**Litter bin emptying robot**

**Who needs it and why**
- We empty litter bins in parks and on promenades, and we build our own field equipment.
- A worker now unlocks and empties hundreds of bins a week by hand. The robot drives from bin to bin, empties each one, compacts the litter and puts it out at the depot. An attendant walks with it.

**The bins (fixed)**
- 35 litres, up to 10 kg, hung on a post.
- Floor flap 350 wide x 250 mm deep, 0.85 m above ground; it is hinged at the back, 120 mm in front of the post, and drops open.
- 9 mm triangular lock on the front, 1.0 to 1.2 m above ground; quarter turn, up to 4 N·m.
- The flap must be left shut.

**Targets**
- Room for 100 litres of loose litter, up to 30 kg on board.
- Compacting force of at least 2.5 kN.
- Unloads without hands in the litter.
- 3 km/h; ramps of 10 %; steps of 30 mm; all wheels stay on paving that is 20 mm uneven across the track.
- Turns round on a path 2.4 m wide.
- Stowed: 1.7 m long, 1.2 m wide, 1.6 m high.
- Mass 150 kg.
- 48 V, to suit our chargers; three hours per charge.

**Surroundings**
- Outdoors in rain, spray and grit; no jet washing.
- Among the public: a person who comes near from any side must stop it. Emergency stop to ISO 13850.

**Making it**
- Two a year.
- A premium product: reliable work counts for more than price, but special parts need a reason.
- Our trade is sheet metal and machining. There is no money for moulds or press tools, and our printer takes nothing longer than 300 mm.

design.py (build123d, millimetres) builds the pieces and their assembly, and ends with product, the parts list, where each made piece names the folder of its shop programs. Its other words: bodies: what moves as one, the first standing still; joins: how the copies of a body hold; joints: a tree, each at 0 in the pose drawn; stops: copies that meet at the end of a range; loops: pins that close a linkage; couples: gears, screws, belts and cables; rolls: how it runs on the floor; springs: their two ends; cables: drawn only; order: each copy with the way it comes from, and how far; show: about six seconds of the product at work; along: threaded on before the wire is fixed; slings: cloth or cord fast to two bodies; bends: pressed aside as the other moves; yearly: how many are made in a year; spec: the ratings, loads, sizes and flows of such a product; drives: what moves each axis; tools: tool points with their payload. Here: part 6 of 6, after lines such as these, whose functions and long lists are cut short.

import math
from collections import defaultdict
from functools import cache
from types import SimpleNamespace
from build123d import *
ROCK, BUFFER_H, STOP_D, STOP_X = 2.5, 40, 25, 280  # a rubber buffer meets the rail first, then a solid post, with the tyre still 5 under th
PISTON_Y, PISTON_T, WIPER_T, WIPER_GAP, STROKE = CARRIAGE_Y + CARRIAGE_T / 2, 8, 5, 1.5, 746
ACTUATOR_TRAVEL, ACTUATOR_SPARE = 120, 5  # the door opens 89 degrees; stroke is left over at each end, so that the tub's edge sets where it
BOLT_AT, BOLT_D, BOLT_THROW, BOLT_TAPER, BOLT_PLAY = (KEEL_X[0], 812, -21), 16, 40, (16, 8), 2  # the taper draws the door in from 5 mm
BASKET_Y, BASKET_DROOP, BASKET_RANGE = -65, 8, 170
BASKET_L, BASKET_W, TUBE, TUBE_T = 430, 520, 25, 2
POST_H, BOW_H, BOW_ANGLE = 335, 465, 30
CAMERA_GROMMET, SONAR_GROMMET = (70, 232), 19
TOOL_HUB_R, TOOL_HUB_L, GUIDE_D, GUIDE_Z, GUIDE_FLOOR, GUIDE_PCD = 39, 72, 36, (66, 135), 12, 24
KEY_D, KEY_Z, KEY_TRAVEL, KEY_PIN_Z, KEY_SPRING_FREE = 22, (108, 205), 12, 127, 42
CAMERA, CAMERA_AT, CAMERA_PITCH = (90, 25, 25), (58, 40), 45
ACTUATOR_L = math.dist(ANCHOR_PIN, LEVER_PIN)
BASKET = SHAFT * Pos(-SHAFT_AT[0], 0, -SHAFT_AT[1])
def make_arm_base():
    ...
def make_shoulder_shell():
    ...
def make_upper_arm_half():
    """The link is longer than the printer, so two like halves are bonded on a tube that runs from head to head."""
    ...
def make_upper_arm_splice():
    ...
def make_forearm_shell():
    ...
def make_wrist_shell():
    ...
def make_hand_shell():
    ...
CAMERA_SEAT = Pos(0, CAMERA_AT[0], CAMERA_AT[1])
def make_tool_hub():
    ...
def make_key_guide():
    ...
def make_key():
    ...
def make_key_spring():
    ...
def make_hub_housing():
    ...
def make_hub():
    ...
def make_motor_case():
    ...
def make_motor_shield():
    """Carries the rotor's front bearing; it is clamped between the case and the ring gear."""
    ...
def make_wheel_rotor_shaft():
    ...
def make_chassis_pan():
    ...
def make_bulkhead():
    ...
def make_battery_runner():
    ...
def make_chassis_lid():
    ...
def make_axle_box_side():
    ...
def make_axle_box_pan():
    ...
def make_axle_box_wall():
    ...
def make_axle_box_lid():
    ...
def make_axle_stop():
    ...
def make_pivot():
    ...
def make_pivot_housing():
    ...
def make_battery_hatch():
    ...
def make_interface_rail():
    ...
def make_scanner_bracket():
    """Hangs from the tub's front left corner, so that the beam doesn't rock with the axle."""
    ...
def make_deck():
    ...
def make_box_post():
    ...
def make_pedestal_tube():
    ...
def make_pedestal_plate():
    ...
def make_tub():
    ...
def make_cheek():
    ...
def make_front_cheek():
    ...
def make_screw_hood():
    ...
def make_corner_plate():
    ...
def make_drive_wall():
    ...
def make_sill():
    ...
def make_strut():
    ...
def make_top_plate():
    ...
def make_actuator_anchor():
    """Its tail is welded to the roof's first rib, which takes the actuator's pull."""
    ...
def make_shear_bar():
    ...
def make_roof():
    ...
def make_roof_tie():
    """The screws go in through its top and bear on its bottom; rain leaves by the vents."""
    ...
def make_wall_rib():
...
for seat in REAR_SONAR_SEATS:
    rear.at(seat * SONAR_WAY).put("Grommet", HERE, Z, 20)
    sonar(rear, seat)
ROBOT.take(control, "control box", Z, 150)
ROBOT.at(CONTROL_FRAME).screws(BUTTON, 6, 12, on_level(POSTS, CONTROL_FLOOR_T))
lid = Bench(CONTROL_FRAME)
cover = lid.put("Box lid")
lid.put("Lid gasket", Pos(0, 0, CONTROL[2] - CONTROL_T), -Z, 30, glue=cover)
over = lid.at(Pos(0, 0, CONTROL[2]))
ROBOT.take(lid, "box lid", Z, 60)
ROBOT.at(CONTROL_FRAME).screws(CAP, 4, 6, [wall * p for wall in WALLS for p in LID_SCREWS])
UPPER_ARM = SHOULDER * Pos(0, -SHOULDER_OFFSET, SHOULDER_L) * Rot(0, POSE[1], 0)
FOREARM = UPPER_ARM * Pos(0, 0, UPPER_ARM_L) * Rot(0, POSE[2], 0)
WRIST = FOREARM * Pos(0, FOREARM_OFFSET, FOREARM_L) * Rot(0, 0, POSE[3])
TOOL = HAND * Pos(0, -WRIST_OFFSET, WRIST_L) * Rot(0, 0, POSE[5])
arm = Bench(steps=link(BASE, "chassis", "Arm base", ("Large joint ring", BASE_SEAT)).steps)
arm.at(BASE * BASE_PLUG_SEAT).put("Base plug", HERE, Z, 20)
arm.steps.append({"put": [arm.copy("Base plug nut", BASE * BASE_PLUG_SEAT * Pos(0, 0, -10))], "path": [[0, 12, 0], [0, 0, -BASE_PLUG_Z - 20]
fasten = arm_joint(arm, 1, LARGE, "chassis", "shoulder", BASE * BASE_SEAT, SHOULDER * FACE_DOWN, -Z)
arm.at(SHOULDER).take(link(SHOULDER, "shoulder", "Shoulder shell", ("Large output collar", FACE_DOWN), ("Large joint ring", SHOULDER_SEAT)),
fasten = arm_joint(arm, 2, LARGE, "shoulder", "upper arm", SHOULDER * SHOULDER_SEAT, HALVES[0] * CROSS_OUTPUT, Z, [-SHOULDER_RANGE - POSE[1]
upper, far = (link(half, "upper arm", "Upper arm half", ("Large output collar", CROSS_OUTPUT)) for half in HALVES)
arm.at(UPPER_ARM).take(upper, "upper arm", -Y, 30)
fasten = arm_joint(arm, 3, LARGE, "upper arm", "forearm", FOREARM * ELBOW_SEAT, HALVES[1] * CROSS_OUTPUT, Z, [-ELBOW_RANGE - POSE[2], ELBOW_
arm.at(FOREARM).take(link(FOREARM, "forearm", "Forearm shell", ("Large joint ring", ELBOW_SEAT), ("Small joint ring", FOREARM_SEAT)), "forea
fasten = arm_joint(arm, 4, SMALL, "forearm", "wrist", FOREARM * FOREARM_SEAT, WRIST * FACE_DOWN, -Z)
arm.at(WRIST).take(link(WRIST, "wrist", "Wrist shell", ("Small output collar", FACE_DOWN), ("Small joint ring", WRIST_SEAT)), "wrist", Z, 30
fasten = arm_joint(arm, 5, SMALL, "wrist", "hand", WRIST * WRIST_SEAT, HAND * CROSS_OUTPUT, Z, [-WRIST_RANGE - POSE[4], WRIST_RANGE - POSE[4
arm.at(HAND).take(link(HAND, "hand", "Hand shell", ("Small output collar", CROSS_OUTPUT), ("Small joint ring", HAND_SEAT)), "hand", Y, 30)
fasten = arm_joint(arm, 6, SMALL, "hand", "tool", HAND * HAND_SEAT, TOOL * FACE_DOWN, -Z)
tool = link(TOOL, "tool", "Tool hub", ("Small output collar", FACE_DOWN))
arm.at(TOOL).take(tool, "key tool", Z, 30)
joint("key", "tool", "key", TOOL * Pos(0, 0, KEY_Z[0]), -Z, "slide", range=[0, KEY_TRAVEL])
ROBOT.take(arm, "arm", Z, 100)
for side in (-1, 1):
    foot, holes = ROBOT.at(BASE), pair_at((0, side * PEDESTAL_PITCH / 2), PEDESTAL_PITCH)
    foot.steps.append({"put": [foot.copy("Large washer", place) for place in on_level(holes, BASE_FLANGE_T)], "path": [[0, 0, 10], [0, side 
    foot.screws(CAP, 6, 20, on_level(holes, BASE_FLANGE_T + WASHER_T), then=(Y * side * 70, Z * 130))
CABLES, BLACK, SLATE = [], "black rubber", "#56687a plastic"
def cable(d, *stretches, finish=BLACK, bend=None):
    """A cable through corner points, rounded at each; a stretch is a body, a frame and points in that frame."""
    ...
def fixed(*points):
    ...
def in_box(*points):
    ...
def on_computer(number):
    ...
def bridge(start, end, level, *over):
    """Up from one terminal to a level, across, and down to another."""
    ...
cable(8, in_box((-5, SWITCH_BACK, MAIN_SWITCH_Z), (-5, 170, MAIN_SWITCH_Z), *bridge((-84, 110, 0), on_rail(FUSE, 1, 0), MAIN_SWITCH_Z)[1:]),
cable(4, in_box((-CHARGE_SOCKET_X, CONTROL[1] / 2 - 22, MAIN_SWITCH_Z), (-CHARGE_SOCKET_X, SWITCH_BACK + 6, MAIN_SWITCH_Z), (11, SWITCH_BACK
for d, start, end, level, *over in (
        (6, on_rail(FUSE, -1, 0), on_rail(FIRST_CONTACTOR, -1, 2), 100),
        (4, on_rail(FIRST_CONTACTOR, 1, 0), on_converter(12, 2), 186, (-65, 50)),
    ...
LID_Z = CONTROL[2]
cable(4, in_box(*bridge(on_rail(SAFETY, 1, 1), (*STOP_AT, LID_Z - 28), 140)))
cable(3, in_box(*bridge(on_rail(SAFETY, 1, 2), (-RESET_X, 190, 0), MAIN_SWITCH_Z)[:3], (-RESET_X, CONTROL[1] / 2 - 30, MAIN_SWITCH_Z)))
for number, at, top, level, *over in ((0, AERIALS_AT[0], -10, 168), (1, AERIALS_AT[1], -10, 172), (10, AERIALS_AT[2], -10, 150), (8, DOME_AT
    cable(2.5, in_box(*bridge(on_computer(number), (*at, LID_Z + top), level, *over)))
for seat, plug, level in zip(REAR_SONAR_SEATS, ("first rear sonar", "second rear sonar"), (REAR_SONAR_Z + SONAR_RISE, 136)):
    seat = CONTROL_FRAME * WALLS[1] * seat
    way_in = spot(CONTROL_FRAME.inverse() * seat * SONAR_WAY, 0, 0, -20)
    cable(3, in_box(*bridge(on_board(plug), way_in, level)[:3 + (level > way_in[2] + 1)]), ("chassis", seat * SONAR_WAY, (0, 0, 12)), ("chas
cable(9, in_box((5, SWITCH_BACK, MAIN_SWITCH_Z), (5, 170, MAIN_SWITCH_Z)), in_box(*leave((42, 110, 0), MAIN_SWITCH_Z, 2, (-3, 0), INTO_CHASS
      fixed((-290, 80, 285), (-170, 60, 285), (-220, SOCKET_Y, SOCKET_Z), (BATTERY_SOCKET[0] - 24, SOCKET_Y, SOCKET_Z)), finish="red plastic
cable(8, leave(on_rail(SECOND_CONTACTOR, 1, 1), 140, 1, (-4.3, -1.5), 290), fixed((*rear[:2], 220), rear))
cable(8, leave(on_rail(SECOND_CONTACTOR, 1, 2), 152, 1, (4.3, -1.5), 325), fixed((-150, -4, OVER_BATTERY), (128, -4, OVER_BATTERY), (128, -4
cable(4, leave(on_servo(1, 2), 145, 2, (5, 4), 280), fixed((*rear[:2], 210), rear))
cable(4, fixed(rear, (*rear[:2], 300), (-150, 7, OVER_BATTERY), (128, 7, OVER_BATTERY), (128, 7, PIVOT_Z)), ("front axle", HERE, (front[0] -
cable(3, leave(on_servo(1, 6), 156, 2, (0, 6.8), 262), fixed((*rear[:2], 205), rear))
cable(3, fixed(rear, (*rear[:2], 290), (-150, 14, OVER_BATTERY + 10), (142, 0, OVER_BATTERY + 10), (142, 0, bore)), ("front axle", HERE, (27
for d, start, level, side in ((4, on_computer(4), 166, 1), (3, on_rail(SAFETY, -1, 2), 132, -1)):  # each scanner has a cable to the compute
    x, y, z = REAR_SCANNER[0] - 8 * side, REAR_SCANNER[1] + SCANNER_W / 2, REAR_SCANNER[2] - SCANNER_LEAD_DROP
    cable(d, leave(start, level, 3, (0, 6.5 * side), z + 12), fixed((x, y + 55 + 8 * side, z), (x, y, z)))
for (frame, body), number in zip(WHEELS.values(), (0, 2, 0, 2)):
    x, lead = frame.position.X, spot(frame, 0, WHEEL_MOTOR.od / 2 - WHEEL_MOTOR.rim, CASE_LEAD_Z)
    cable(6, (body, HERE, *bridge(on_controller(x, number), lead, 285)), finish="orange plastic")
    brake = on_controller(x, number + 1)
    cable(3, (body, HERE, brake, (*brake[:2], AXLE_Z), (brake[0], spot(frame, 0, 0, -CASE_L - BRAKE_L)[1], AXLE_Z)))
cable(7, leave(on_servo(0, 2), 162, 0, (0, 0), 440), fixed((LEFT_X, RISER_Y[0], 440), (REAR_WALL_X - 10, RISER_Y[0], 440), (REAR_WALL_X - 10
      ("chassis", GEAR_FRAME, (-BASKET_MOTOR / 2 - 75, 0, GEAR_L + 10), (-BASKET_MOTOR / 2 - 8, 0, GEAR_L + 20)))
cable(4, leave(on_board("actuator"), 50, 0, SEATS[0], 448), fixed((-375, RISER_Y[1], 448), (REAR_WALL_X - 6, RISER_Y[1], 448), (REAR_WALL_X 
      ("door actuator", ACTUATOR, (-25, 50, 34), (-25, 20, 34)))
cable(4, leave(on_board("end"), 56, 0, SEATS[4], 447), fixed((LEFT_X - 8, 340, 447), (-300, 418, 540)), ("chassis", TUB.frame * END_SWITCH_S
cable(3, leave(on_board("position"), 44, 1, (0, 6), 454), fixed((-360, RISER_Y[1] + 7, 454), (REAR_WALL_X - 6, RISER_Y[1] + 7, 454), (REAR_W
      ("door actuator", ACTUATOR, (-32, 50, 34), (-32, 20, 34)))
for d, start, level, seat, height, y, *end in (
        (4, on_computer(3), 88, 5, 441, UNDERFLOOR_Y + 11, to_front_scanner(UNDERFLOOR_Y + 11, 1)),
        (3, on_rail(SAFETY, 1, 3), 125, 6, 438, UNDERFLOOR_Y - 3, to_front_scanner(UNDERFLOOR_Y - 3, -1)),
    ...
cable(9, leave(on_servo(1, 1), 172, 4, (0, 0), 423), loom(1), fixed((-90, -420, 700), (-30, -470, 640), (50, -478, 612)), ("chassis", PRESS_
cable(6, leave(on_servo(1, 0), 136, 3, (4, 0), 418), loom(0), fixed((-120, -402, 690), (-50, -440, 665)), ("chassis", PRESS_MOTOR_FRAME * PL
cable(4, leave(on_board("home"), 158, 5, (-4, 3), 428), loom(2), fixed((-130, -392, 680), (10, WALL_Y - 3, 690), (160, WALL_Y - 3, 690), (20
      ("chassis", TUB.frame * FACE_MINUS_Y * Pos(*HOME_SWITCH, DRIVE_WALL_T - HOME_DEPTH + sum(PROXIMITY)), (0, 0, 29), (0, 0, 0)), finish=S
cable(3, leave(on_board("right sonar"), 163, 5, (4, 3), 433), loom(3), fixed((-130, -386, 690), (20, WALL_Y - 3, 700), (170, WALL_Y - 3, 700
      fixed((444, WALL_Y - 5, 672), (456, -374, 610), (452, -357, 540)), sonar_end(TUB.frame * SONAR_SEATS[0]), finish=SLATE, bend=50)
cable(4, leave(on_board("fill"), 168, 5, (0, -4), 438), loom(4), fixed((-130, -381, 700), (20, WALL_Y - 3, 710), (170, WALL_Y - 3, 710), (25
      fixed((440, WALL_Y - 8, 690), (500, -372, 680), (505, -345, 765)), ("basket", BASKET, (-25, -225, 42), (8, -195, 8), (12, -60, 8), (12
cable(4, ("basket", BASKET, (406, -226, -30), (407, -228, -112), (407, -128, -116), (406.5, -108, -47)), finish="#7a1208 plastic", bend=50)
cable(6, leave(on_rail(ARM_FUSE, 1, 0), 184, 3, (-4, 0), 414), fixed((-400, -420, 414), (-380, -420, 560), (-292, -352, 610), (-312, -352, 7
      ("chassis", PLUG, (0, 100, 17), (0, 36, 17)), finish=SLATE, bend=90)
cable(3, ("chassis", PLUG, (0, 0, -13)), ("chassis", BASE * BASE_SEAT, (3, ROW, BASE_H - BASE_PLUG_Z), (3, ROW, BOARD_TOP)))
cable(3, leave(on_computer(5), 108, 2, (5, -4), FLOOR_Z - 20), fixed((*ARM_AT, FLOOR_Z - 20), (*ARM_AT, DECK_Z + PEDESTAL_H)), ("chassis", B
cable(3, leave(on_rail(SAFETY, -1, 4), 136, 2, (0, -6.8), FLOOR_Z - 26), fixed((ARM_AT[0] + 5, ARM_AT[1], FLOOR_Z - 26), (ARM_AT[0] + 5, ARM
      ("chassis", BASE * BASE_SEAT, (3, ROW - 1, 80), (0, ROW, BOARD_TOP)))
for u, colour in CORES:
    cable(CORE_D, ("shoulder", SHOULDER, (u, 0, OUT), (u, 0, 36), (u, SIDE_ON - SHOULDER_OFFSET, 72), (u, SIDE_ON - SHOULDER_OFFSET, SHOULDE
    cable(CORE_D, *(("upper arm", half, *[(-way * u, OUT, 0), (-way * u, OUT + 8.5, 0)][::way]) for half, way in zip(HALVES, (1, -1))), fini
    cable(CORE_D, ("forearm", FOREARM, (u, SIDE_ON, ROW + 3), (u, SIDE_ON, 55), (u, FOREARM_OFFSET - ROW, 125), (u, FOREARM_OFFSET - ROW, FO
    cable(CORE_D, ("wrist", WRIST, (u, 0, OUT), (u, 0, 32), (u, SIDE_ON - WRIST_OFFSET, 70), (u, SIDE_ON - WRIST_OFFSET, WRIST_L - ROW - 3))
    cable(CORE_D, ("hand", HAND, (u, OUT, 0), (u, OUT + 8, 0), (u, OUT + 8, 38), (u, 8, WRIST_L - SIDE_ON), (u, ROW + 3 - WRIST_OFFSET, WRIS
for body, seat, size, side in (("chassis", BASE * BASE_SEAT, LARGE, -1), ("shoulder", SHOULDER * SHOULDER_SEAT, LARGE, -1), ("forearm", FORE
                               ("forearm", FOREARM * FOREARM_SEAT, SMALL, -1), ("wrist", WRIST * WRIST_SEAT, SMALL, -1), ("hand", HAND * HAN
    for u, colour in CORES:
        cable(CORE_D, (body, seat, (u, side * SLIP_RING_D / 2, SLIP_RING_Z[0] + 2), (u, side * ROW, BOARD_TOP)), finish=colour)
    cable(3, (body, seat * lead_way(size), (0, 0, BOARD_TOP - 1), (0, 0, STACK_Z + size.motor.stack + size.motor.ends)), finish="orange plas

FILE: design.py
# The arm's first, fourth and sixth axes are endless; the camera's outside cable leaves each about half a turn either way.
CAMERA_WAY = in_box((*CAMERA_GROMMET, LID_Z + 45), *bridge((*CAMERA_GROMMET, 0), on_computer(2), 100)[1:])
cable(3, ("tool", TOOL * CAMERA_SEAT, (-CAMERA[0] / 2, 0, 12), (-CAMERA[0] / 2 - 20, 0, 8)), ("wrist", WRIST, (55, 62, 70), (16, 72, 100), (-8, 52, 150), (-50, 10, 142), (-48, -10, 60)),
      ("forearm", FOREARM, (42, 24, 190), (33, 30, 110), (46, 22, 50)), ("upper arm", UPPER_ARM, (-56, -10, 345), (-40, -62, 335), (0, -49, 280), (0, -49, 110), (-48, -50, 20)),
      fixed((-235, -25, 850), (-235, -12, 780), (-262, 70, 756)), CAMERA_WAY, finish="#3a3d44 plastic", bend=40)


if __name__ == "__main__":
    assembly = Compound(children=[
        *[place * make_chassis_pan() for place in PLACES["Chassis pan"]],  # Chassis pan
        *[place * make_right_chassis_side() for place in PLACES["Right chassis side"]],  # Right chassis side
        *[place * make_left_chassis_side() for place in PLACES["Left chassis side"]],  # Left chassis side
        *[place * make_bulkhead() for place in PLACES["Bulkhead"]],  # Bulkhead
        *[place * make_battery_runner() for place in PLACES["Battery runner"]],  # Battery runner
        *[place * make_pivot_housing() for place in PLACES["Pivot housing"]],  # Pivot housing

        *[place * SHAPES["Cap screw M8x20"]() for place in PLACES["Cap screw M8x20"]],  # Cap screw M8x20
        *[place * SHAPES["Pivot bearing outer ring"]() for place in PLACES["Pivot bearing outer ring"]],  # Pivot bearing outer ring
        *[place * SHAPES["Pivot bearing inner ring"]() for place in PLACES["Pivot bearing inner ring"]],  # Pivot bearing inner ring
        *[place * make_axle_box_pan() for place in PLACES["Axle box pan"]],  # Axle box pan
        *[place * make_axle_box_side() for place in PLACES["Axle box side"]],  # Axle box side
        *[place * make_axle_box_wall() for place in PLACES["Axle box wall"]],  # Axle box wall
        *[place * make_pivot() for place in PLACES["Pivot"]],  # Pivot
        *[place * SHAPES["Pivot circlip"]() for place in PLACES["Pivot circlip"]],  # Pivot circlip
        *[place * SHAPES["Wheel controller"]() for place in PLACES["Wheel controller"]],  # Wheel controller
        *[place * SHAPES["Button screw M4x10"]() for place in PLACES["Button screw M4x10"]],  # Button screw M4x10
        *[place * make_hub_housing() for place in PLACES["Hub housing"]],  # Hub housing
        *[place * SHAPES["Reducer ring gear"]() for place in PLACES["Reducer ring gear"]],  # Reducer ring gear
        *[place * SHAPES["Cap screw M4x14"]() for place in PLACES["Cap screw M4x14"]],  # Cap screw M4x14
        *[place * SHAPES["Hub bearing outer ring"]() for place in PLACES["Hub bearing outer ring"]],  # Hub bearing outer ring
        *[place * SHAPES["Hub bearing inner ring"]() for place in PLACES["Hub bearing inner ring"]],  # Hub bearing inner ring
        *[place * SHAPES["Hub bore circlip"]() for place in PLACES["Hub bore circlip"]],  # Hub bore circlip
        *[place * SHAPES["Hub seal"]() for place in PLACES["Hub seal"]],  # Hub seal
        *[place * make_hub() for place in PLACES["Hub"]],  # Hub
        *[place * SHAPES["Hub key"]() for place in PLACES["Hub key"]],  # Hub key
        *[place * SHAPES["Hub circlip"]() for place in PLACES["Hub circlip"]],  # Hub circlip
        *[place * SHAPES["Reducer carrier"]() for place in PLACES["Reducer carrier"]],  # Reducer carrier
        *[place * SHAPES["Reducer sun"]() for place in PLACES["Reducer sun"]],  # Reducer sun
        *[place * make_motor_case() for place in PLACES["Motor case"]],  # Motor case
        *[place * SHAPES["Wheel motor stator"]() for place in PLACES["Wheel motor stator"]],  # Wheel motor stator
        *[place * SHAPES["Wheel motor windings"]() for place in PLACES["Wheel motor windings"]],  # Wheel motor windings
        *[place * SHAPES["Wheel rotor bearing outer ring"]() for place in PLACES["Wheel rotor bearing outer ring"]],  # Wheel rotor bearing outer ring
        *[place * SHAPES["Wheel rotor bearing inner ring"]() for place in PLACES["Wheel rotor bearing inner ring"]],  # Wheel rotor bearing inner ring
        *[place * make_wheel_rotor_shaft() for place in PLACES["Wheel rotor shaft"]],  # Wheel rotor shaft
        *[place * SHAPES["Wheel motor rotor"]() for place in PLACES["Wheel motor rotor"]],  # Wheel motor rotor
        *[place * make_motor_shield() for place in PLACES["Motor shield"]],  # Motor shield
        *[place * SHAPES["Brake hub"]() for place in PLACES["Brake hub"]],  # Brake hub
        *[place * SHAPES["Brake body"]() for place in PLACES["Brake body"]],  # Brake body
        *[place * SHAPES["Brake disc"]() for place in PLACES["Brake disc"]],  # Brake disc
        *[place * SHAPES["Cap screw M4x45"]() for place in PLACES["Cap screw M4x45"]],  # Cap screw M4x45
        *[place * SHAPES["Cap screw M5x16"]() for place in PLACES["Cap screw M5x16"]],  # Cap screw M5x16
        *[place * make_axle_box_lid() for place in PLACES["Axle box lid"]],  # Axle box lid
        *[place * SHAPES["Large washer"]() for place in PLACES["Large washer"]],  # Large washer
        *[place * SHAPES["Axle buffer"]() for place in PLACES["Axle buffer"]],  # Axle buffer
        *[place * make_axle_stop() for place in PLACES["Axle stop"]],  # Axle stop
        *[place * SHAPES["Cap screw M6x16"]() for place in PLACES["Cap screw M6x16"]],  # Cap screw M6x16
        *[place * SHAPES["Battery"]() for place in PLACES["Battery"]],  # Battery
        *[place * make_battery_hatch() for place in PLACES["Battery hatch"]],  # Battery hatch
        *[place * SHAPES["Button screw M5x12"]() for place in PLACES["Button screw M5x12"]],  # Button screw M5x12
        *[place * SHAPES["Hatch handle"]() for place in PLACES["Hatch handle"]],  # Hatch handle
        *[place * SHAPES["Button screw M5x20"]() for place in PLACES["Button screw M5x20"]],  # Button screw M5x20
        *[place * SHAPES["Button screw M5x10"]() for place in PLACES["Button screw M5x10"]],  # Button screw M5x10
        *[place * make_chassis_lid() for place in PLACES["Chassis lid"]],  # Chassis lid
        *[place * make_interface_rail() for place in PLACES["Interface rail"]],  # Interface rail
        *[place * SHAPES["Slot nut M8"]() for place in PLACES["Slot nut M8"]],  # Slot nut M8
        *[place * SHAPES["Slot nut M5"]() for place in PLACES["Slot nut M5"]],  # Slot nut M5
        *[place * SHAPES["Button screw M8x16"]() for place in PLACES["Button screw M8x16"]],  # Button screw M8x16
        *[place * make_inner_rim_half() for place in PLACES["Inner rim half"]],  # Inner rim half
        *[place * make_outer_rim_half() for place in PLACES["Outer rim half"]],  # Outer rim half
        *[place * SHAPES["Tyre valve"]() for place in PLACES["Tyre valve"]],  # Tyre valve
        *[place * SHAPES["Tyre"]() for place in PLACES["Tyre"]],  # Tyre
        *[place * SHAPES["Wheel bolt M10x16"]() for place in PLACES["Wheel bolt M10x16"]],  # Wheel bolt M10x16
        *[place * make_tub() for place in PLACES["Tub"]],  # Tub
        *[place * make_front_cheek() for place in PLACES["Front cheek"]],  # Front cheek
        *[place * make_cheek() for place in PLACES["Cheek"]],  # Cheek
        *[place * make_screw_hood() for place in PLACES["Screw hood"]],  # Screw hood
        *[place * make_bolt_keel() for place in PLACES["Bolt keel"]],  # Bolt keel
        *[place * make_switch_keel() for place in PLACES["Switch keel"]],  # Switch keel
        *[place * make_basket_rest() for place in PLACES["Basket rest"]],  # Basket rest
        *[place * SHAPES["Rest buffer"]() for place in PLACES["Rest buffer"]],  # Rest buffer
        *[place * SHAPES["Countersunk screw M5x16"]() for place in PLACES["Countersunk screw M5x16"]],  # Countersunk screw M5x16
        *[place * SHAPES["Guide rail"]() for place in PLACES["Guide rail"]],  # Guide rail
        *[place * SHAPES["Brush holder"]() for place in PLACES["Brush holder"]],  # Brush holder
        *[place * SHAPES["Brush bristles"]() for place in PLACES["Brush bristles"]],  # Brush bristles
        *[place * SHAPES["Countersunk screw M5x12"]() for place in PLACES["Countersunk screw M5x12"]],  # Countersunk screw M5x12
        *[place * SHAPES["Button screw M4x8"]() for place in PLACES["Button screw M4x8"]],  # Button screw M4x8
        *[place * SHAPES["Door bolt case"]() for place in PLACES["Door bolt case"]],  # Door bolt case
        *[place * SHAPES["Door bolt"]() for place in PLACES["Door bolt"]],  # Door bolt
        *[place * SHAPES["Cable clip"]() for place in PLACES["Cable clip"]],  # Cable clip
        *[place * make_drive_wall() for place in PLACES["Drive wall"]],  # Drive wall
        *[place * SHAPES["Button screw M6x16"]() for place in PLACES["Button screw M6x16"]],  # Button screw M6x16
        *[place * SHAPES["Countersunk screw M5x14"]() for place in PLACES["Countersunk screw M5x14"]],  # Countersunk screw M5x14
        *[place * SHAPES["Bevel gearbox housing"]() for place in PLACES["Bevel gearbox housing"]],  # Bevel gearbox housing
        *[place * SHAPES["Bevel gearbox output"]() for place in PLACES["Bevel gearbox output"]],  # Bevel gearbox output
        *[place * SHAPES["Bevel gearbox input"]() for place in PLACES["Bevel gearbox input"]],  # Bevel gearbox input
        *[place * SHAPES["Press motor case"]() for place in PLACES["Press motor case"]],  # Press motor case
        *[place * SHAPES["Press motor rotor"]() for place in PLACES["Press motor rotor"]],  # Press motor rotor
        *[place * SHAPES["Press motor plug"]() for place in PLACES["Press motor plug"]],  # Press motor plug
        *[place * SHAPES["Line coupling"]() for place in PLACES["Line coupling"]],  # Line coupling
        *[place * make_link_shaft() for place in PLACES["Link shaft"]],  # Link shaft
        *[place * SHAPES["Jack housing"]() for place in PLACES["Jack housing"]],  # Jack housing
        *[place * SHAPES["Jack vent plug"]() for place in PLACES["Jack vent plug"]],  # Jack vent plug
        *[place * SHAPES["Jack worm"]() for place in PLACES["Jack worm"]],  # Jack worm
        *[place * SHAPES["Jack screw"]() for place in PLACES["Jack screw"]],  # Jack screw
        *[place * SHAPES["Countersunk screw M8x30"]() for place in PLACES["Countersunk screw M8x30"]],  # Countersunk screw M8x30
        *[place * SHAPES["Cap screw M6x20"]() for place in PLACES["Cap screw M6x20"]],  # Cap screw M6x20
        *[place * make_sill() for place in PLACES["Sill"]],  # Sill
        *[place * make_strut() for place in PLACES["Strut"]],  # Strut
        *[place * SHAPES["Button screw M5x25"]() for place in PLACES["Button screw M5x25"]],  # Button screw M5x25
        *[place * SHAPES["Proximity switch"]() for place in PLACES["Proximity switch"]],  # Proximity switch
        *[place * SHAPES["Switch nut"]() for place in PLACES["Switch nut"]],  # Switch nut
        *[place * SHAPES["Cable clamp"]() for place in PLACES["Cable clamp"]],  # Cable clamp
        *[place * SHAPES["Button screw M5x16"]() for place in PLACES["Button screw M5x16"]],  # Button screw M5x16
        *[place * make_piston() for place in PLACES["Piston"]],  # Piston
        *[place * make_long_piston_rib() for place in PLACES["Long piston rib"]],  # Long piston rib
        *[place * make_short_piston_rib() for place in PLACES["Short piston rib"]],  # Short piston rib
        *[place * make_piston_back() for place in PLACES["Piston back"]],  # Piston back
        *[place * make_piston_carriage() for place in PLACES["Piston carriage"]],  # Piston carriage
        *[place * SHAPES["Running block"]() for place in PLACES["Running block"]],  # Running block
        *[place * SHAPES["Cap screw M5x20"]() for place in PLACES["Cap screw M5x20"]],  # Cap screw M5x20
        *[place * SHAPES["Jack nut"]() for place in PLACES["Jack nut"]],  # Jack nut
        *[place * SHAPES["Cap screw M5x25"]() for place in PLACES["Cap screw M5x25"]],  # Cap screw M5x25
        *[place * SHAPES["Felt ring"]() for place in PLACES["Felt ring"]],  # Felt ring
        *[place * SHAPES["Cap screw M6x6"]() for place in PLACES["Cap screw M6x6"]],  # Cap screw M6x6
        *[place * SHAPES["Clamp washer"]() for place in PLACES["Clamp washer"]],  # Clamp washer
        *[place * SHAPES["Float washer"]() for place in PLACES["Float washer"]],  # Float washer
        *[place * SHAPES["Shoulder screw"]() for place in PLACES["Shoulder screw"]],  # Shoulder screw
        *[place * SHAPES["Cap screw M6x60"]() for place in PLACES["Cap screw M6x60"]],  # Cap screw M6x60
        *[place * SHAPES["Cover case"]() for place in PLACES["Cover case"]],  # Cover case
        *[place * SHAPES["Cover bar"]() for place in PLACES["Cover bar"]],  # Cover bar
        *[place * SHAPES["Cover band"]() for place in PLACES["Cover band"]],  # Cover band
        *[place * make_wiper() for place in PLACES["Wiper"]],  # Wiper
        *[place * make_side_rim_tube() for place in PLACES["Side rim tube"]],  # Side rim tube
        *[place * make_front_rim_tube() for place in PLACES["Front rim tube"]],  # Front rim tube
        *[place * make_rear_rim_tube() for place in PLACES["Rear rim tube"]],  # Rear rim tube
        *[place * SHAPES["Rivet nut M4"]() for place in PLACES["Rivet nut M4"]],  # Rivet nut M4
        *[place * make_bow_post() for place in PLACES["Bow post"]],  # Bow post
        *[place * make_bow_slant() for place in PLACES["Bow slant"]],  # Bow slant
        *[place * make_bow_foot() for place in PLACES["Bow foot"]],  # Bow foot
        *[place * make_crossbar() for place in PLACES["Crossbar"]],  # Crossbar
        *[place * make_basket_arm() for place in PLACES["Basket arm"]],  # Basket arm
        *[place * make_basket_shaft() for place in PLACES["Basket shaft"]],  # Basket shaft
        *[place * SHAPES["Dowel 6x50"]() for place in PLACES["Dowel 6x50"]],  # Dowel 6x50
        *[place * SHAPES["Shaft spacer"]() for place in PLACES["Shaft spacer"]],  # Shaft spacer
        *[place * make_bearing_block() for place in PLACES["Bearing block"]],  # Bearing block
        *[place * SHAPES["Shaft bearing outer ring"]() for place in PLACES["Shaft bearing outer ring"]],  # Shaft bearing outer ring
        *[place * SHAPES["Shaft bearing inner ring"]() for place in PLACES["Shaft bearing inner ring"]],  # Shaft bearing inner ring
        *[place * SHAPES["Shaft key"]() for place in PLACES["Shaft key"]],  # Shaft key
        *[place * SHAPES["Basket coupling"]() for place in PLACES["Basket coupling"]],  # Basket coupling
        *[place * SHAPES["Upper cable tie"]() for place in PLACES["Upper cable tie"]],  # Upper cable tie
        *[place * SHAPES["Lower cable tie"]() for place in PLACES["Lower cable tie"]],  # Lower cable tie
        *[place * make_bag() for place in PLACES["Bag"]],  # Bag
        *[place * make_bag_board() for place in PLACES["Bag board"]],  # Bag board
        *[place * make_right_bag_panel() for place in PLACES["Right bag panel"]],  # Right bag panel
        *[place * make_left_bag_panel() for place in PLACES["Left bag panel"]],  # Left bag panel
        *[place * make_side_sleeve() for place in PLACES["Side sleeve"]],  # Side sleeve
        *[place * make_bag_tie() for place in PLACES["Bag tie"]],  # Bag tie
        *[place * make_front_sleeve() for place in PLACES["Front sleeve"]],  # Front sleeve
        *[place * make_rear_sleeve() for place in PLACES["Rear sleeve"]],  # Rear sleeve
        *[place * SHAPES["Rim buffer"]() for place in PLACES["Rim buffer"]],  # Rim buffer
        *[place * make_chute_lip() for place in PLACES["Chute lip"]],  # Chute lip
        *[place * SHAPES["Button screw M4x12"]() for place in PLACES["Button screw M4x12"]],  # Button screw M4x12
        *[place * SHAPES["Fill sensor"]() for place in PLACES["Fill sensor"]],  # Fill sensor
        *[place * SHAPES["Button screw M4x14"]() for place in PLACES["Button screw M4x14"]],  # Button screw M4x14
        *[place * SHAPES["Basket gearbox"]() for place in PLACES["Basket gearbox"]],  # Basket gearbox
        *[place * SHAPES["Basket motor"]() for place in PLACES["Basket motor"]],  # Basket motor
        *[place * SHAPES["Basket gearbox output"]() for place in PLACES["Basket gearbox output"]],  # Basket gearbox output
        *[place * make_motor_bracket() for place in PLACES["Motor bracket"]],  # Motor bracket
        *[place * SHAPES["Countersunk screw M4x14"]() for place in PLACES["Countersunk screw M4x14"]],  # Countersunk screw M4x14
        *[place * make_end_block() for place in PLACES["End block"]],  # End block
        *[place * SHAPES["End bush"]() for place in PLACES["End bush"]],  # End bush
        *[place * make_wall_rib() for place in PLACES["Wall rib"]],  # Wall rib
        *[place * make_motor_wall_rib() for place in PLACES["Motor wall rib"]],  # Motor wall rib
        *[place * make_corner_plate() for place in PLACES["Corner plate"]],  # Corner plate
        *[place * SHAPES["Button screw M4x6"]() for place in PLACES["Button screw M4x6"]],  # Button screw M4x6
        *[place * make_top_plate() for place in PLACES["Top plate"]],  # Top plate
        *[place * make_roof() for place in PLACES["Roof"]],  # Roof
        *[place * make_first_roof_rib() for place in PLACES["First roof rib"]],  # First roof rib
        *[place * make_roof_rib() for place in PLACES["Roof rib"]],  # Roof rib
        *[place * make_roof_hinge_rib() for place in PLACES["Roof hinge rib"]],  # Roof hinge rib
        *[place * make_roof_tie() for place in PLACES["Roof tie"]],  # Roof tie
        *[place * make_shear_bar() for place in PLACES["Shear bar"]],  # Shear bar
        *[place * make_actuator_anchor() for place in PLACES["Actuator anchor"]],  # Actuator anchor
        *[place * SHAPES["Rivet nut M5"]() for place in PLACES["Rivet nut M5"]],  # Rivet nut M5
        *[place * make_door() for place in PLACES["Door"]],  # Door
        *[place * make_door_hinge_rib() for place in PLACES["Door hinge rib"]],  # Door hinge rib
        *[place * make_door_lever() for place in PLACES["Door lever"]],  # Door lever
        *[place * make_door_spine() for place in PLACES["Door spine"]],  # Door spine
        *[place * make_door_rib() for place in PLACES["Door rib"]],  # Door rib
        *[place * SHAPES["Fixed hinge leaf"]() for place in PLACES["Fixed hinge leaf"]],  # Fixed hinge leaf
        *[place * SHAPES["Moving hinge leaf"]() for place in PLACES["Moving hinge leaf"]],  # Moving hinge leaf
        *[place * SHAPES["Door actuator housing"]() for place in PLACES["Door actuator housing"]],  # Door actuator housing
        *[place * SHAPES["Door actuator rod"]() for place in PLACES["Door actuator rod"]],  # Door actuator rod
        *[place * SHAPES["Anchor pin"]() for place in PLACES["Anchor pin"]],  # Anchor pin
        *[place * SHAPES["E-clip"]() for place in PLACES["E-clip"]],  # E-clip
        *[place * SHAPES["Lever pin"]() for place in PLACES["Lever pin"]],  # Lever pin
        *[place * make_sonar_holder() for place in PLACES["Sonar holder"]],  # Sonar holder
        *[place * SHAPES["Ultrasonic sensor"]() for place in PLACES["Ultrasonic sensor"]],  # Ultrasonic sensor
        *[place * SHAPES["Cap screw M4x16"]() for place in PLACES["Cap screw M4x16"]],  # Cap screw M4x16
        *[place * make_scanner_bracket() for place in PLACES["Scanner bracket"]],  # Scanner bracket
        *[place * SHAPES["Laser scanner"]() for place in PLACES["Laser scanner"]],  # Laser scanner
        *[place * make_deck() for place in PLACES["Deck"]],  # Deck
        *[place * make_pedestal_tube() for place in PLACES["Pedestal tube"]],  # Pedestal tube
        *[place * make_pedestal_plate() for place in PLACES["Pedestal plate"]],  # Pedestal plate
        *[place * make_box_post() for place in PLACES["Box post"]],  # Box post
        *[place * make_box_floor() for place in PLACES["Box floor"]],  # Box floor
        *[place * make_front_box_wall() for place in PLACES["Front box wall"]],  # Front box wall
        *[place * make_rear_box_wall() for place in PLACES["Rear box wall"]],  # Rear box wall
        *[place * SHAPES["Clinch nut M4"]() for place in PLACES["Clinch nut M4"]],  # Clinch nut M4
        *[place * SHAPES["Gland"]() for place in PLACES["Gland"]],  # Gland
        *[place * SHAPES["Gland nut"]() for place in PLACES["Gland nut"]],  # Gland nut
        *[place * SHAPES["Computer"]() for place in PLACES["Computer"]],  # Computer
        *[place * SHAPES["Inertial unit"]() for place in PLACES["Inertial unit"]],  # Inertial unit
        *[place * SHAPES["Servo drive"]() for place in PLACES["Servo drive"]],  # Servo drive
        *[place * SHAPES["Mounting rail"]() for place in PLACES["Mounting rail"]],  # Mounting rail
        *[place * SHAPES["Fuse holder"]() for place in PLACES["Fuse holder"]],  # Fuse holder
        *[place * SHAPES["Contactor"]() for place in PLACES["Contactor"]],  # Contactor
        *[place * SHAPES["Precharge relay"]() for place in PLACES["Precharge relay"]],  # Precharge relay
        *[place * SHAPES["Safety relay"]() for place in PLACES["Safety relay"]],  # Safety relay
        *[place * SHAPES["Arm fuse holder"]() for place in PLACES["Arm fuse holder"]],  # Arm fuse holder
        *[place * SHAPES["Standoff"]() for place in PLACES["Standoff"]],  # Standoff
        *[place * make_controller_board() for place in PLACES["Controller board"]],  # Controller board
        *[place * SHAPES["Button screw M3x6"]() for place in PLACES["Button screw M3x6"]],  # Button screw M3x6
        *[place * SHAPES["Converter 24 V"]() for place in PLACES["Converter 24 V"]],  # Converter 24 V
        *[place * SHAPES["Converter 12 V"]() for place in PLACES["Converter 12 V"]],  # Converter 12 V
        *[place * SHAPES["Main switch"]() for place in PLACES["Main switch"]],  # Main switch
        *[place * SHAPES["Main switch nut"]() for place in PLACES["Main switch nut"]],  # Main switch nut
        *[place * SHAPES["Charging socket"]() for place in PLACES["Charging socket"]],  # Charging socket
        *[place * SHAPES["Charging socket nut"]() for place in PLACES["Charging socket nut"]],  # Charging socket nut
        *[place * SHAPES["Reset button"]() for place in PLACES["Reset button"]],  # Reset button
        *[place * SHAPES["Reset button nut"]() for place in PLACES["Reset button nut"]],  # Reset button nut
        *[place * SHAPES["Grommet"]() for place in PLACES["Grommet"]],  # Grommet
        *[place * SHAPES["Button screw M6x12"]() for place in PLACES["Button screw M6x12"]],  # Button screw M6x12
        *[place * make_box_lid() for place in PLACES["Box lid"]],  # Box lid
        *[place * SHAPES["Lid gasket"]() for place in PLACES["Lid gasket"]],  # Lid gasket
        *[place * SHAPES["Stop button body"]() for place in PLACES["Stop button body"]],  # Stop button body
        *[place * SHAPES["Stop button head"]() for place in PLACES["Stop button head"]],  # Stop button head
        *[place * SHAPES["Stop button nut"]() for place in PLACES["Stop button nut"]],  # Stop button nut
        *[place * SHAPES["Aerial"]() for place in PLACES["Aerial"]],  # Aerial
        *[place * SHAPES["Nut M6"]() for place in PLACES["Nut M6"]],  # Nut M6
        *[place * SHAPES["Camera grommet"]() for place in PLACES["Camera grommet"]],  # Camera grommet
        *[place * SHAPES["Satellite antenna"]() for place in PLACES["Satellite antenna"]],  # Satellite antenna
        *[place * SHAPES["Cap screw M4x6"]() for place in PLACES["Cap screw M4x6"]],  # Cap screw M4x6
        *[place * make_arm_base() for place in PLACES["Arm base"]],  # Arm base
        *[place * make_large_joint_ring() for place in PLACES["Large joint ring"]],  # Large joint ring
        *[place * SHAPES["Base plug"]() for place in PLACES["Base plug"]],  # Base plug
        *[place * SHAPES["Base plug nut"]() for place in PLACES["Base plug nut"]],  # Base plug nut
        *[place * make_large_actuator_housing() for place in PLACES["Large actuator housing"]],  # Large actuator housing
        *[place * make_large_output_sleeve() for place in PLACES["Large output sleeve"]],  # Large output sleeve
        *[place * SHAPES["Large output bearing outer ring"]() for place in PLACES["Large output bearing outer ring"]],  # Large output bearing outer ring
        *[place * SHAPES["Large output bearing inner ring"]() for place in PLACES["Large output bearing inner ring"]],  # Large output bearing inner ring
        *[place * SHAPES["Large retaining ring"]() for place in PLACES["Large retaining ring"]],  # Large retaining ring
        *[place * make_large_output_plate() for place in PLACES["Large output plate"]],  # Large output plate
        *[place * SHAPES["Large circular spline"]() for place in PLACES["Large circular spline"]],  # Large circular spline
        *[place * SHAPES["Cap screw M3x10"]() for place in PLACES["Cap screw M3x10"]],  # Cap screw M3x10
        *[place * SHAPES["Large flexspline"]() for place in PLACES["Large flexspline"]],  # Large flexspline
        *[place * SHAPES["Cap screw M5x10"]() for place in PLACES["Cap screw M5x10"]],  # Cap screw M5x10
        *[place * make_large_motor_can() for place in PLACES["Large motor can"]],  # Large motor can
        *[place * SHAPES["Lead bush"]() for place in PLACES["Lead bush"]],  # Lead bush
        *[place * SHAPES["Large motor stator"]() for place in PLACES["Large motor stator"]],  # Large motor stator
        *[place * SHAPES["Large motor windings"]() for place in PLACES["Large motor windings"]],  # Large motor windings
        *[place * SHAPES["Large rotor bearing outer ring"]() for place in PLACES["Large rotor bearing outer ring"]],  # Large rotor bearing outer ring
        *[place * SHAPES["Large rotor bearing inner ring"]() for place in PLACES["Large rotor bearing inner ring"]],  # Large rotor bearing inner ring
        *[place * SHAPES["Large can circlip"]() for place in PLACES["Large can circlip"]],  # Large can circlip
        *[place * make_large_rotor_shaft() for place in PLACES["Large rotor shaft"]],  # Large rotor shaft
        *[place * SHAPES["Large motor rotor"]() for place in PLACES["Large motor rotor"]],  # Large motor rotor
        *[place * SHAPES["Large wave generator"]() for place in PLACES["Large wave generator"]],  # Large wave generator
        *[place * SHAPES["Set screw M3x4"]() for place in PLACES["Set screw M3x4"]],  # Set screw M3x4
        *[place * SHAPES["Large rotor circlip"]() for place in PLACES["Large rotor circlip"]],  # Large rotor circlip
        *[place * SHAPES["Large encoder magnet"]() for place in PLACES["Large encoder magnet"]],  # Large encoder magnet
        *[place * SHAPES["Cap screw M3x8"]() for place in PLACES["Cap screw M3x8"]],  # Cap screw M3x8
        *[place * SHAPES["Joint drive board"]() for place in PLACES["Joint drive board"]],  # Joint drive board
        *[place * SHAPES["Slip ring case"]() for place in PLACES["Slip ring case"]],  # Slip ring case
        *[place * SHAPES["Slip ring rotor"]() for place in PLACES["Slip ring rotor"]],  # Slip ring rotor
        *[place * SHAPES["Output encoder rotor"]() for place in PLACES["Output encoder rotor"]],  # Output encoder rotor
        *[place * SHAPES["Button screw M2.5x8"]() for place in PLACES["Button screw M2.5x8"]],  # Button screw M2.5x8
        *[place * SHAPES["Countersunk screw M3x12"]() for place in PLACES["Countersunk screw M3x12"]],  # Countersunk screw M3x12
        *[place * make_shoulder_shell() for place in PLACES["Shoulder shell"]],  # Shoulder shell
        *[place * make_large_output_collar() for place in PLACES["Large output collar"]],  # Large output collar
        *[place * SHAPES["Large joint seal"]() for place in PLACES["Large joint seal"]],  # Large joint seal
        *[place * SHAPES["Countersunk screw M3x8"]() for place in PLACES["Countersunk screw M3x8"]],  # Countersunk screw M3x8
        *[place * make_upper_arm_half() for place in PLACES["Upper arm half"]],  # Upper arm half
        *[place * make_upper_arm_splice() for place in PLACES["Upper arm splice"]],  # Upper arm splice
        *[place * make_forearm_shell() for place in PLACES["Forearm shell"]],  # Forearm shell
        *[place * make_small_joint_ring() for place in PLACES["Small joint ring"]],  # Small joint ring
        *[place * make_small_actuator_housing() for place in PLACES["Small actuator housing"]],  # Small actuator housing
        *[place * make_small_output_sleeve() for place in PLACES["Small output sleeve"]],  # Small output sleeve
        *[place * SHAPES["Small output bearing outer ring"]() for place in PLACES["Small output bearing outer ring"]],  # Small output bearing outer ring
        *[place * SHAPES["Small output bearing inner ring"]() for place in PLACES["Small output bearing inner ring"]],  # Small output bearing inner ring
        *[place * SHAPES["Small retaining ring"]() for place in PLACES["Small retaining ring"]],  # Small retaining ring
        *[place * make_small_output_plate() for place in PLACES["Small output plate"]],  # Small output plate
        *[place * SHAPES["Small circular spline"]() for place in PLACES["Small circular spline"]],  # Small circular spline
        *[place * SHAPES["Cap screw M2.5x8"]() for place in PLACES["Cap screw M2.5x8"]],  # Cap screw M2.5x8
        *[place * SHAPES["Small flexspline"]() for place in PLACES["Small flexspline"]],  # Small flexspline
        *[place * make_small_motor_can() for place in PLACES["Small motor can"]],  # Small motor can
        *[place * SHAPES["Small motor stator"]() for place in PLACES["Small motor stator"]],  # Small motor stator
        *[place * SHAPES["Small motor windings"]() for place in PLACES["Small motor windings"]],  # Small motor windings
        *[place * SHAPES["Small rotor bearing outer ring"]() for place in PLACES["Small rotor bearing outer ring"]],  # Small rotor bearing outer ring
        *[place * SHAPES["Small rotor bearing inner ring"]() for place in PLACES["Small rotor bearing inner ring"]],  # Small rotor bearing inner ring
        *[place * SHAPES["Small can circlip"]() for place in PLACES["Small can circlip"]],  # Small can circlip
        *[place * make_small_rotor_shaft() for place in PLACES["Small rotor shaft"]],  # Small rotor shaft
        *[place * SHAPES["Small motor rotor"]() for place in PLACES["Small motor rotor"]],  # Small motor rotor
        *[place * SHAPES["Small wave generator"]() for place in PLACES["Small wave generator"]],  # Small wave generator
        *[place * SHAPES["Set screw M2x3"]() for place in PLACES["Set screw M2x3"]],  # Set screw M2x3
        *[place * SHAPES["Small rotor circlip"]() for place in PLACES["Small rotor circlip"]],  # Small rotor circlip
        *[place * SHAPES["Small encoder magnet"]() for place in PLACES["Small encoder magnet"]],  # Small encoder magnet
        *[place * make_wrist_shell() for place in PLACES["Wrist shell"]],  # Wrist shell
        *[place * make_small_output_collar() for place in PLACES["Small output collar"]],  # Small output collar
        *[place * SHAPES["Small joint seal"]() for place in PLACES["Small joint seal"]],  # Small joint seal
        *[place * make_hand_shell() for place in PLACES["Hand shell"]],  # Hand shell
        *[place * make_tool_hub() for place in PLACES["Tool hub"]],  # Tool hub
        *[place * make_key_guide() for place in PLACES["Key guide"]],  # Key guide
        *[place * SHAPES["Cap screw M4x12"]() for place in PLACES["Cap screw M4x12"]],  # Cap screw M4x12
        *[place * make_key_spring() for place in PLACES["Key spring"]],  # Key spring
        *[place * make_key() for place in PLACES["Key"]],  # Key
        *[place * SHAPES["Dowel 6x30"]() for place in PLACES["Dowel 6x30"]],  # Dowel 6x30
        *[place * SHAPES["Depth camera case"]() for place in PLACES["Depth camera case"]],  # Depth camera case
        *[place * SHAPES["Depth camera window"]() for place in PLACES["Depth camera window"]],  # Depth camera window
    ])

product = {
    "name": "Litter bin emptying robot",
    "yearly": 2,
    "pieces": PIECES,
    "bodies": BODIES,
    "joins": JOINS,
    "joints": JOINTS,
    "stops": [{"joint": "rock", "at": ROCK, "between": ["Axle stop-2", "Interface rail-2"]}, {"joint": "rock", "at": -ROCK, "between": ["Axle stop-1", "Interface rail-1"]},
              {"joint": "press", "at": 0, "between": ["Jack nut-2", "Cheek-1"]}, {"joint": "press", "at": STROKE, "between": ["Piston carriage-1", "End block-1"]},
              {"joint": "basket", "at": 0, "between": ["Bow post-1", "Rest buffer-1"]},
              {"joint": "key", "at": 0, "between": ["Key-1", "Dowel 6x30-1"]}, {"joint": "key", "at": KEY_TRAVEL, "between": ["Key-1", "Dowel 6x30-1"]}],
    "loops": [{"between": ["door rod", "door"], "at": spot(ACTUATOR, 0, 0, ACTUATOR_L), "axis": [1, 0, 0]}],
    "bends": [[f"{soft}-{k}", f"{presser}-{k}"] for soft, presser in (("Axle buffer", "Interface rail"), ("Brush bristles", "Piston carriage")) for k in (1, 2)],
    "slings": [["Cover band-1", "chassis", "piston"]],
    "couples": COUPLES,
    "drives": DRIVES,
    "springs": [{"copy": "Key spring-1", "from": ["tool", spot(TOOL, 0, 0, GUIDE_Z[0] + GUIDE_FLOOR)], "to": ["key", spot(TOOL, 0, 0, KEY_Z[0])]}],
    "rolls": {"along": [1, 0, 0], "wheels": [[name, f"Tyre-{k + 1}"] for k, name in enumerate(WHEELS)]},
    "tools": [{"on": "Tool hub-1", "at": spot(TOOL, 0, 0, KEY_Z[1]), "payload_kg": 1.6},
              {"on": "Bag-1", "at": spot(BASKET, BASKET_L / 2, 0, -POST_H), "payload_kg": 10}],
    # 48 V, fused at 25 A, on 4 mm2 cores (17 A driving, 10 A pressing, 50 A for a second): battery, main switch, fuse, two contactors in series; the fused charging socket lies on the switch's battery side.
    #   The first contactor closes without load, the precharge relay fills the drives' capacitors through 22 ohm (2.5 A at most), and half a second later the second contactor closes. Behind them:
    #   two wheel controllers (2 x 30 A each: a motor lead with Hall wires and a brake lead to each wheel)
    #   and two servo drives (15 A, 30 A peak: press motor and its encoder; basket motor with brake and absolute encoder).
    # CAN runs from the computer through both servo drives to both wheel controllers, and brings back position, torque and faults:
    #   the press stops at its force and so measures the fill, and the basket's angle is known at once after a stop.
    # 24 V, 10 A: converter behind the contactors; the arm through its own 8 A fuse, on 0.75 mm2 cores and 10 A slip rings (six drive boards, each with its motor lead and Hall wires,
    #   a motor encoder and an absolute encoder on the output); the controller board (6.3 A fuse; door actuator and bolt each on a bridge that limits the current, to 1.5 and 2.9 A, never both at once;
    #   proximity switches for home, end and door, the bolt's two end switches, and the actuator's potentiometer).
    #   The door is driven shut until its switch is made and the rod stands still. The press may push only with the door switch made and the bolt thrown,
    #   or with that switch clear and the potentiometer between 85 and 92 degrees; a broken lead reads outside this window.
    # 12 V, 10 A: converter before the contactors; computer (scanners, camera, inertial unit, antennas, CAN, RS-485 to the arm, USB to the board) and safety relay.
    # 5 V, 1 A: regulator on the controller board; four ultrasonic sensors, the fill sensor and the potentiometer.
    # Guard stop: each scanner has its own two-channel input. While press, door, basket or arm work, the two fields reach 1.3 m out all round, less the bin or the bale's place. A person in either field
    #   stops wheels, press and basket by safe torque off, the brakes close, and the safety relay's contact cuts door and bolt. The contactors stay closed, and the arm holds its pose under power.
    # Stop button: its two channels drop both contactors, and all drives lose their supply; the arm, which has no brakes, sinks slowly against its shorted windings.
    #   The contactors close again only on the reset button, and only if both mirror contacts show that they had opened.
    "cables": CABLES,
    "order": ROBOT.steps,
    "show": [{"move": {"roll": 300}, "seconds": 0.8},  # up to the bin
             {"move": {"arm 1": 100, "arm 2": 52, "arm 3": -110, "arm 4": -89, "arm 5": -93}, "seconds": 1.2},
             {"move": {"key": KEY_TRAVEL, "arm 6": 90}, "seconds": 0.5},
             {"move": {"key": 0, "arm 6": 0, "arm 1": 0, "arm 2": 0, "arm 3": -60, "arm 4": 0, "arm 5": -60}, "seconds": 0.9},  # clear of the basket
             {"move": {"basket": BASKET_RANGE}, "seconds": 1},
             {"move": {"basket": 0, "press": 500}, "seconds": 1},
             {"move": {"press": 440}, "seconds": 0.2},  # backs off, to ease the bolt
             {"move": {"door bolt": BOLT_THROW}, "seconds": 0.2},
             {"move": {"door rod": ACTUATOR_TRAVEL}, "seconds": 0.6},
             {"move": {"press": STROKE}, "seconds": 0.5}],  # the bale goes out
    "spec": {"grams": 150000, "volts": 48},
}
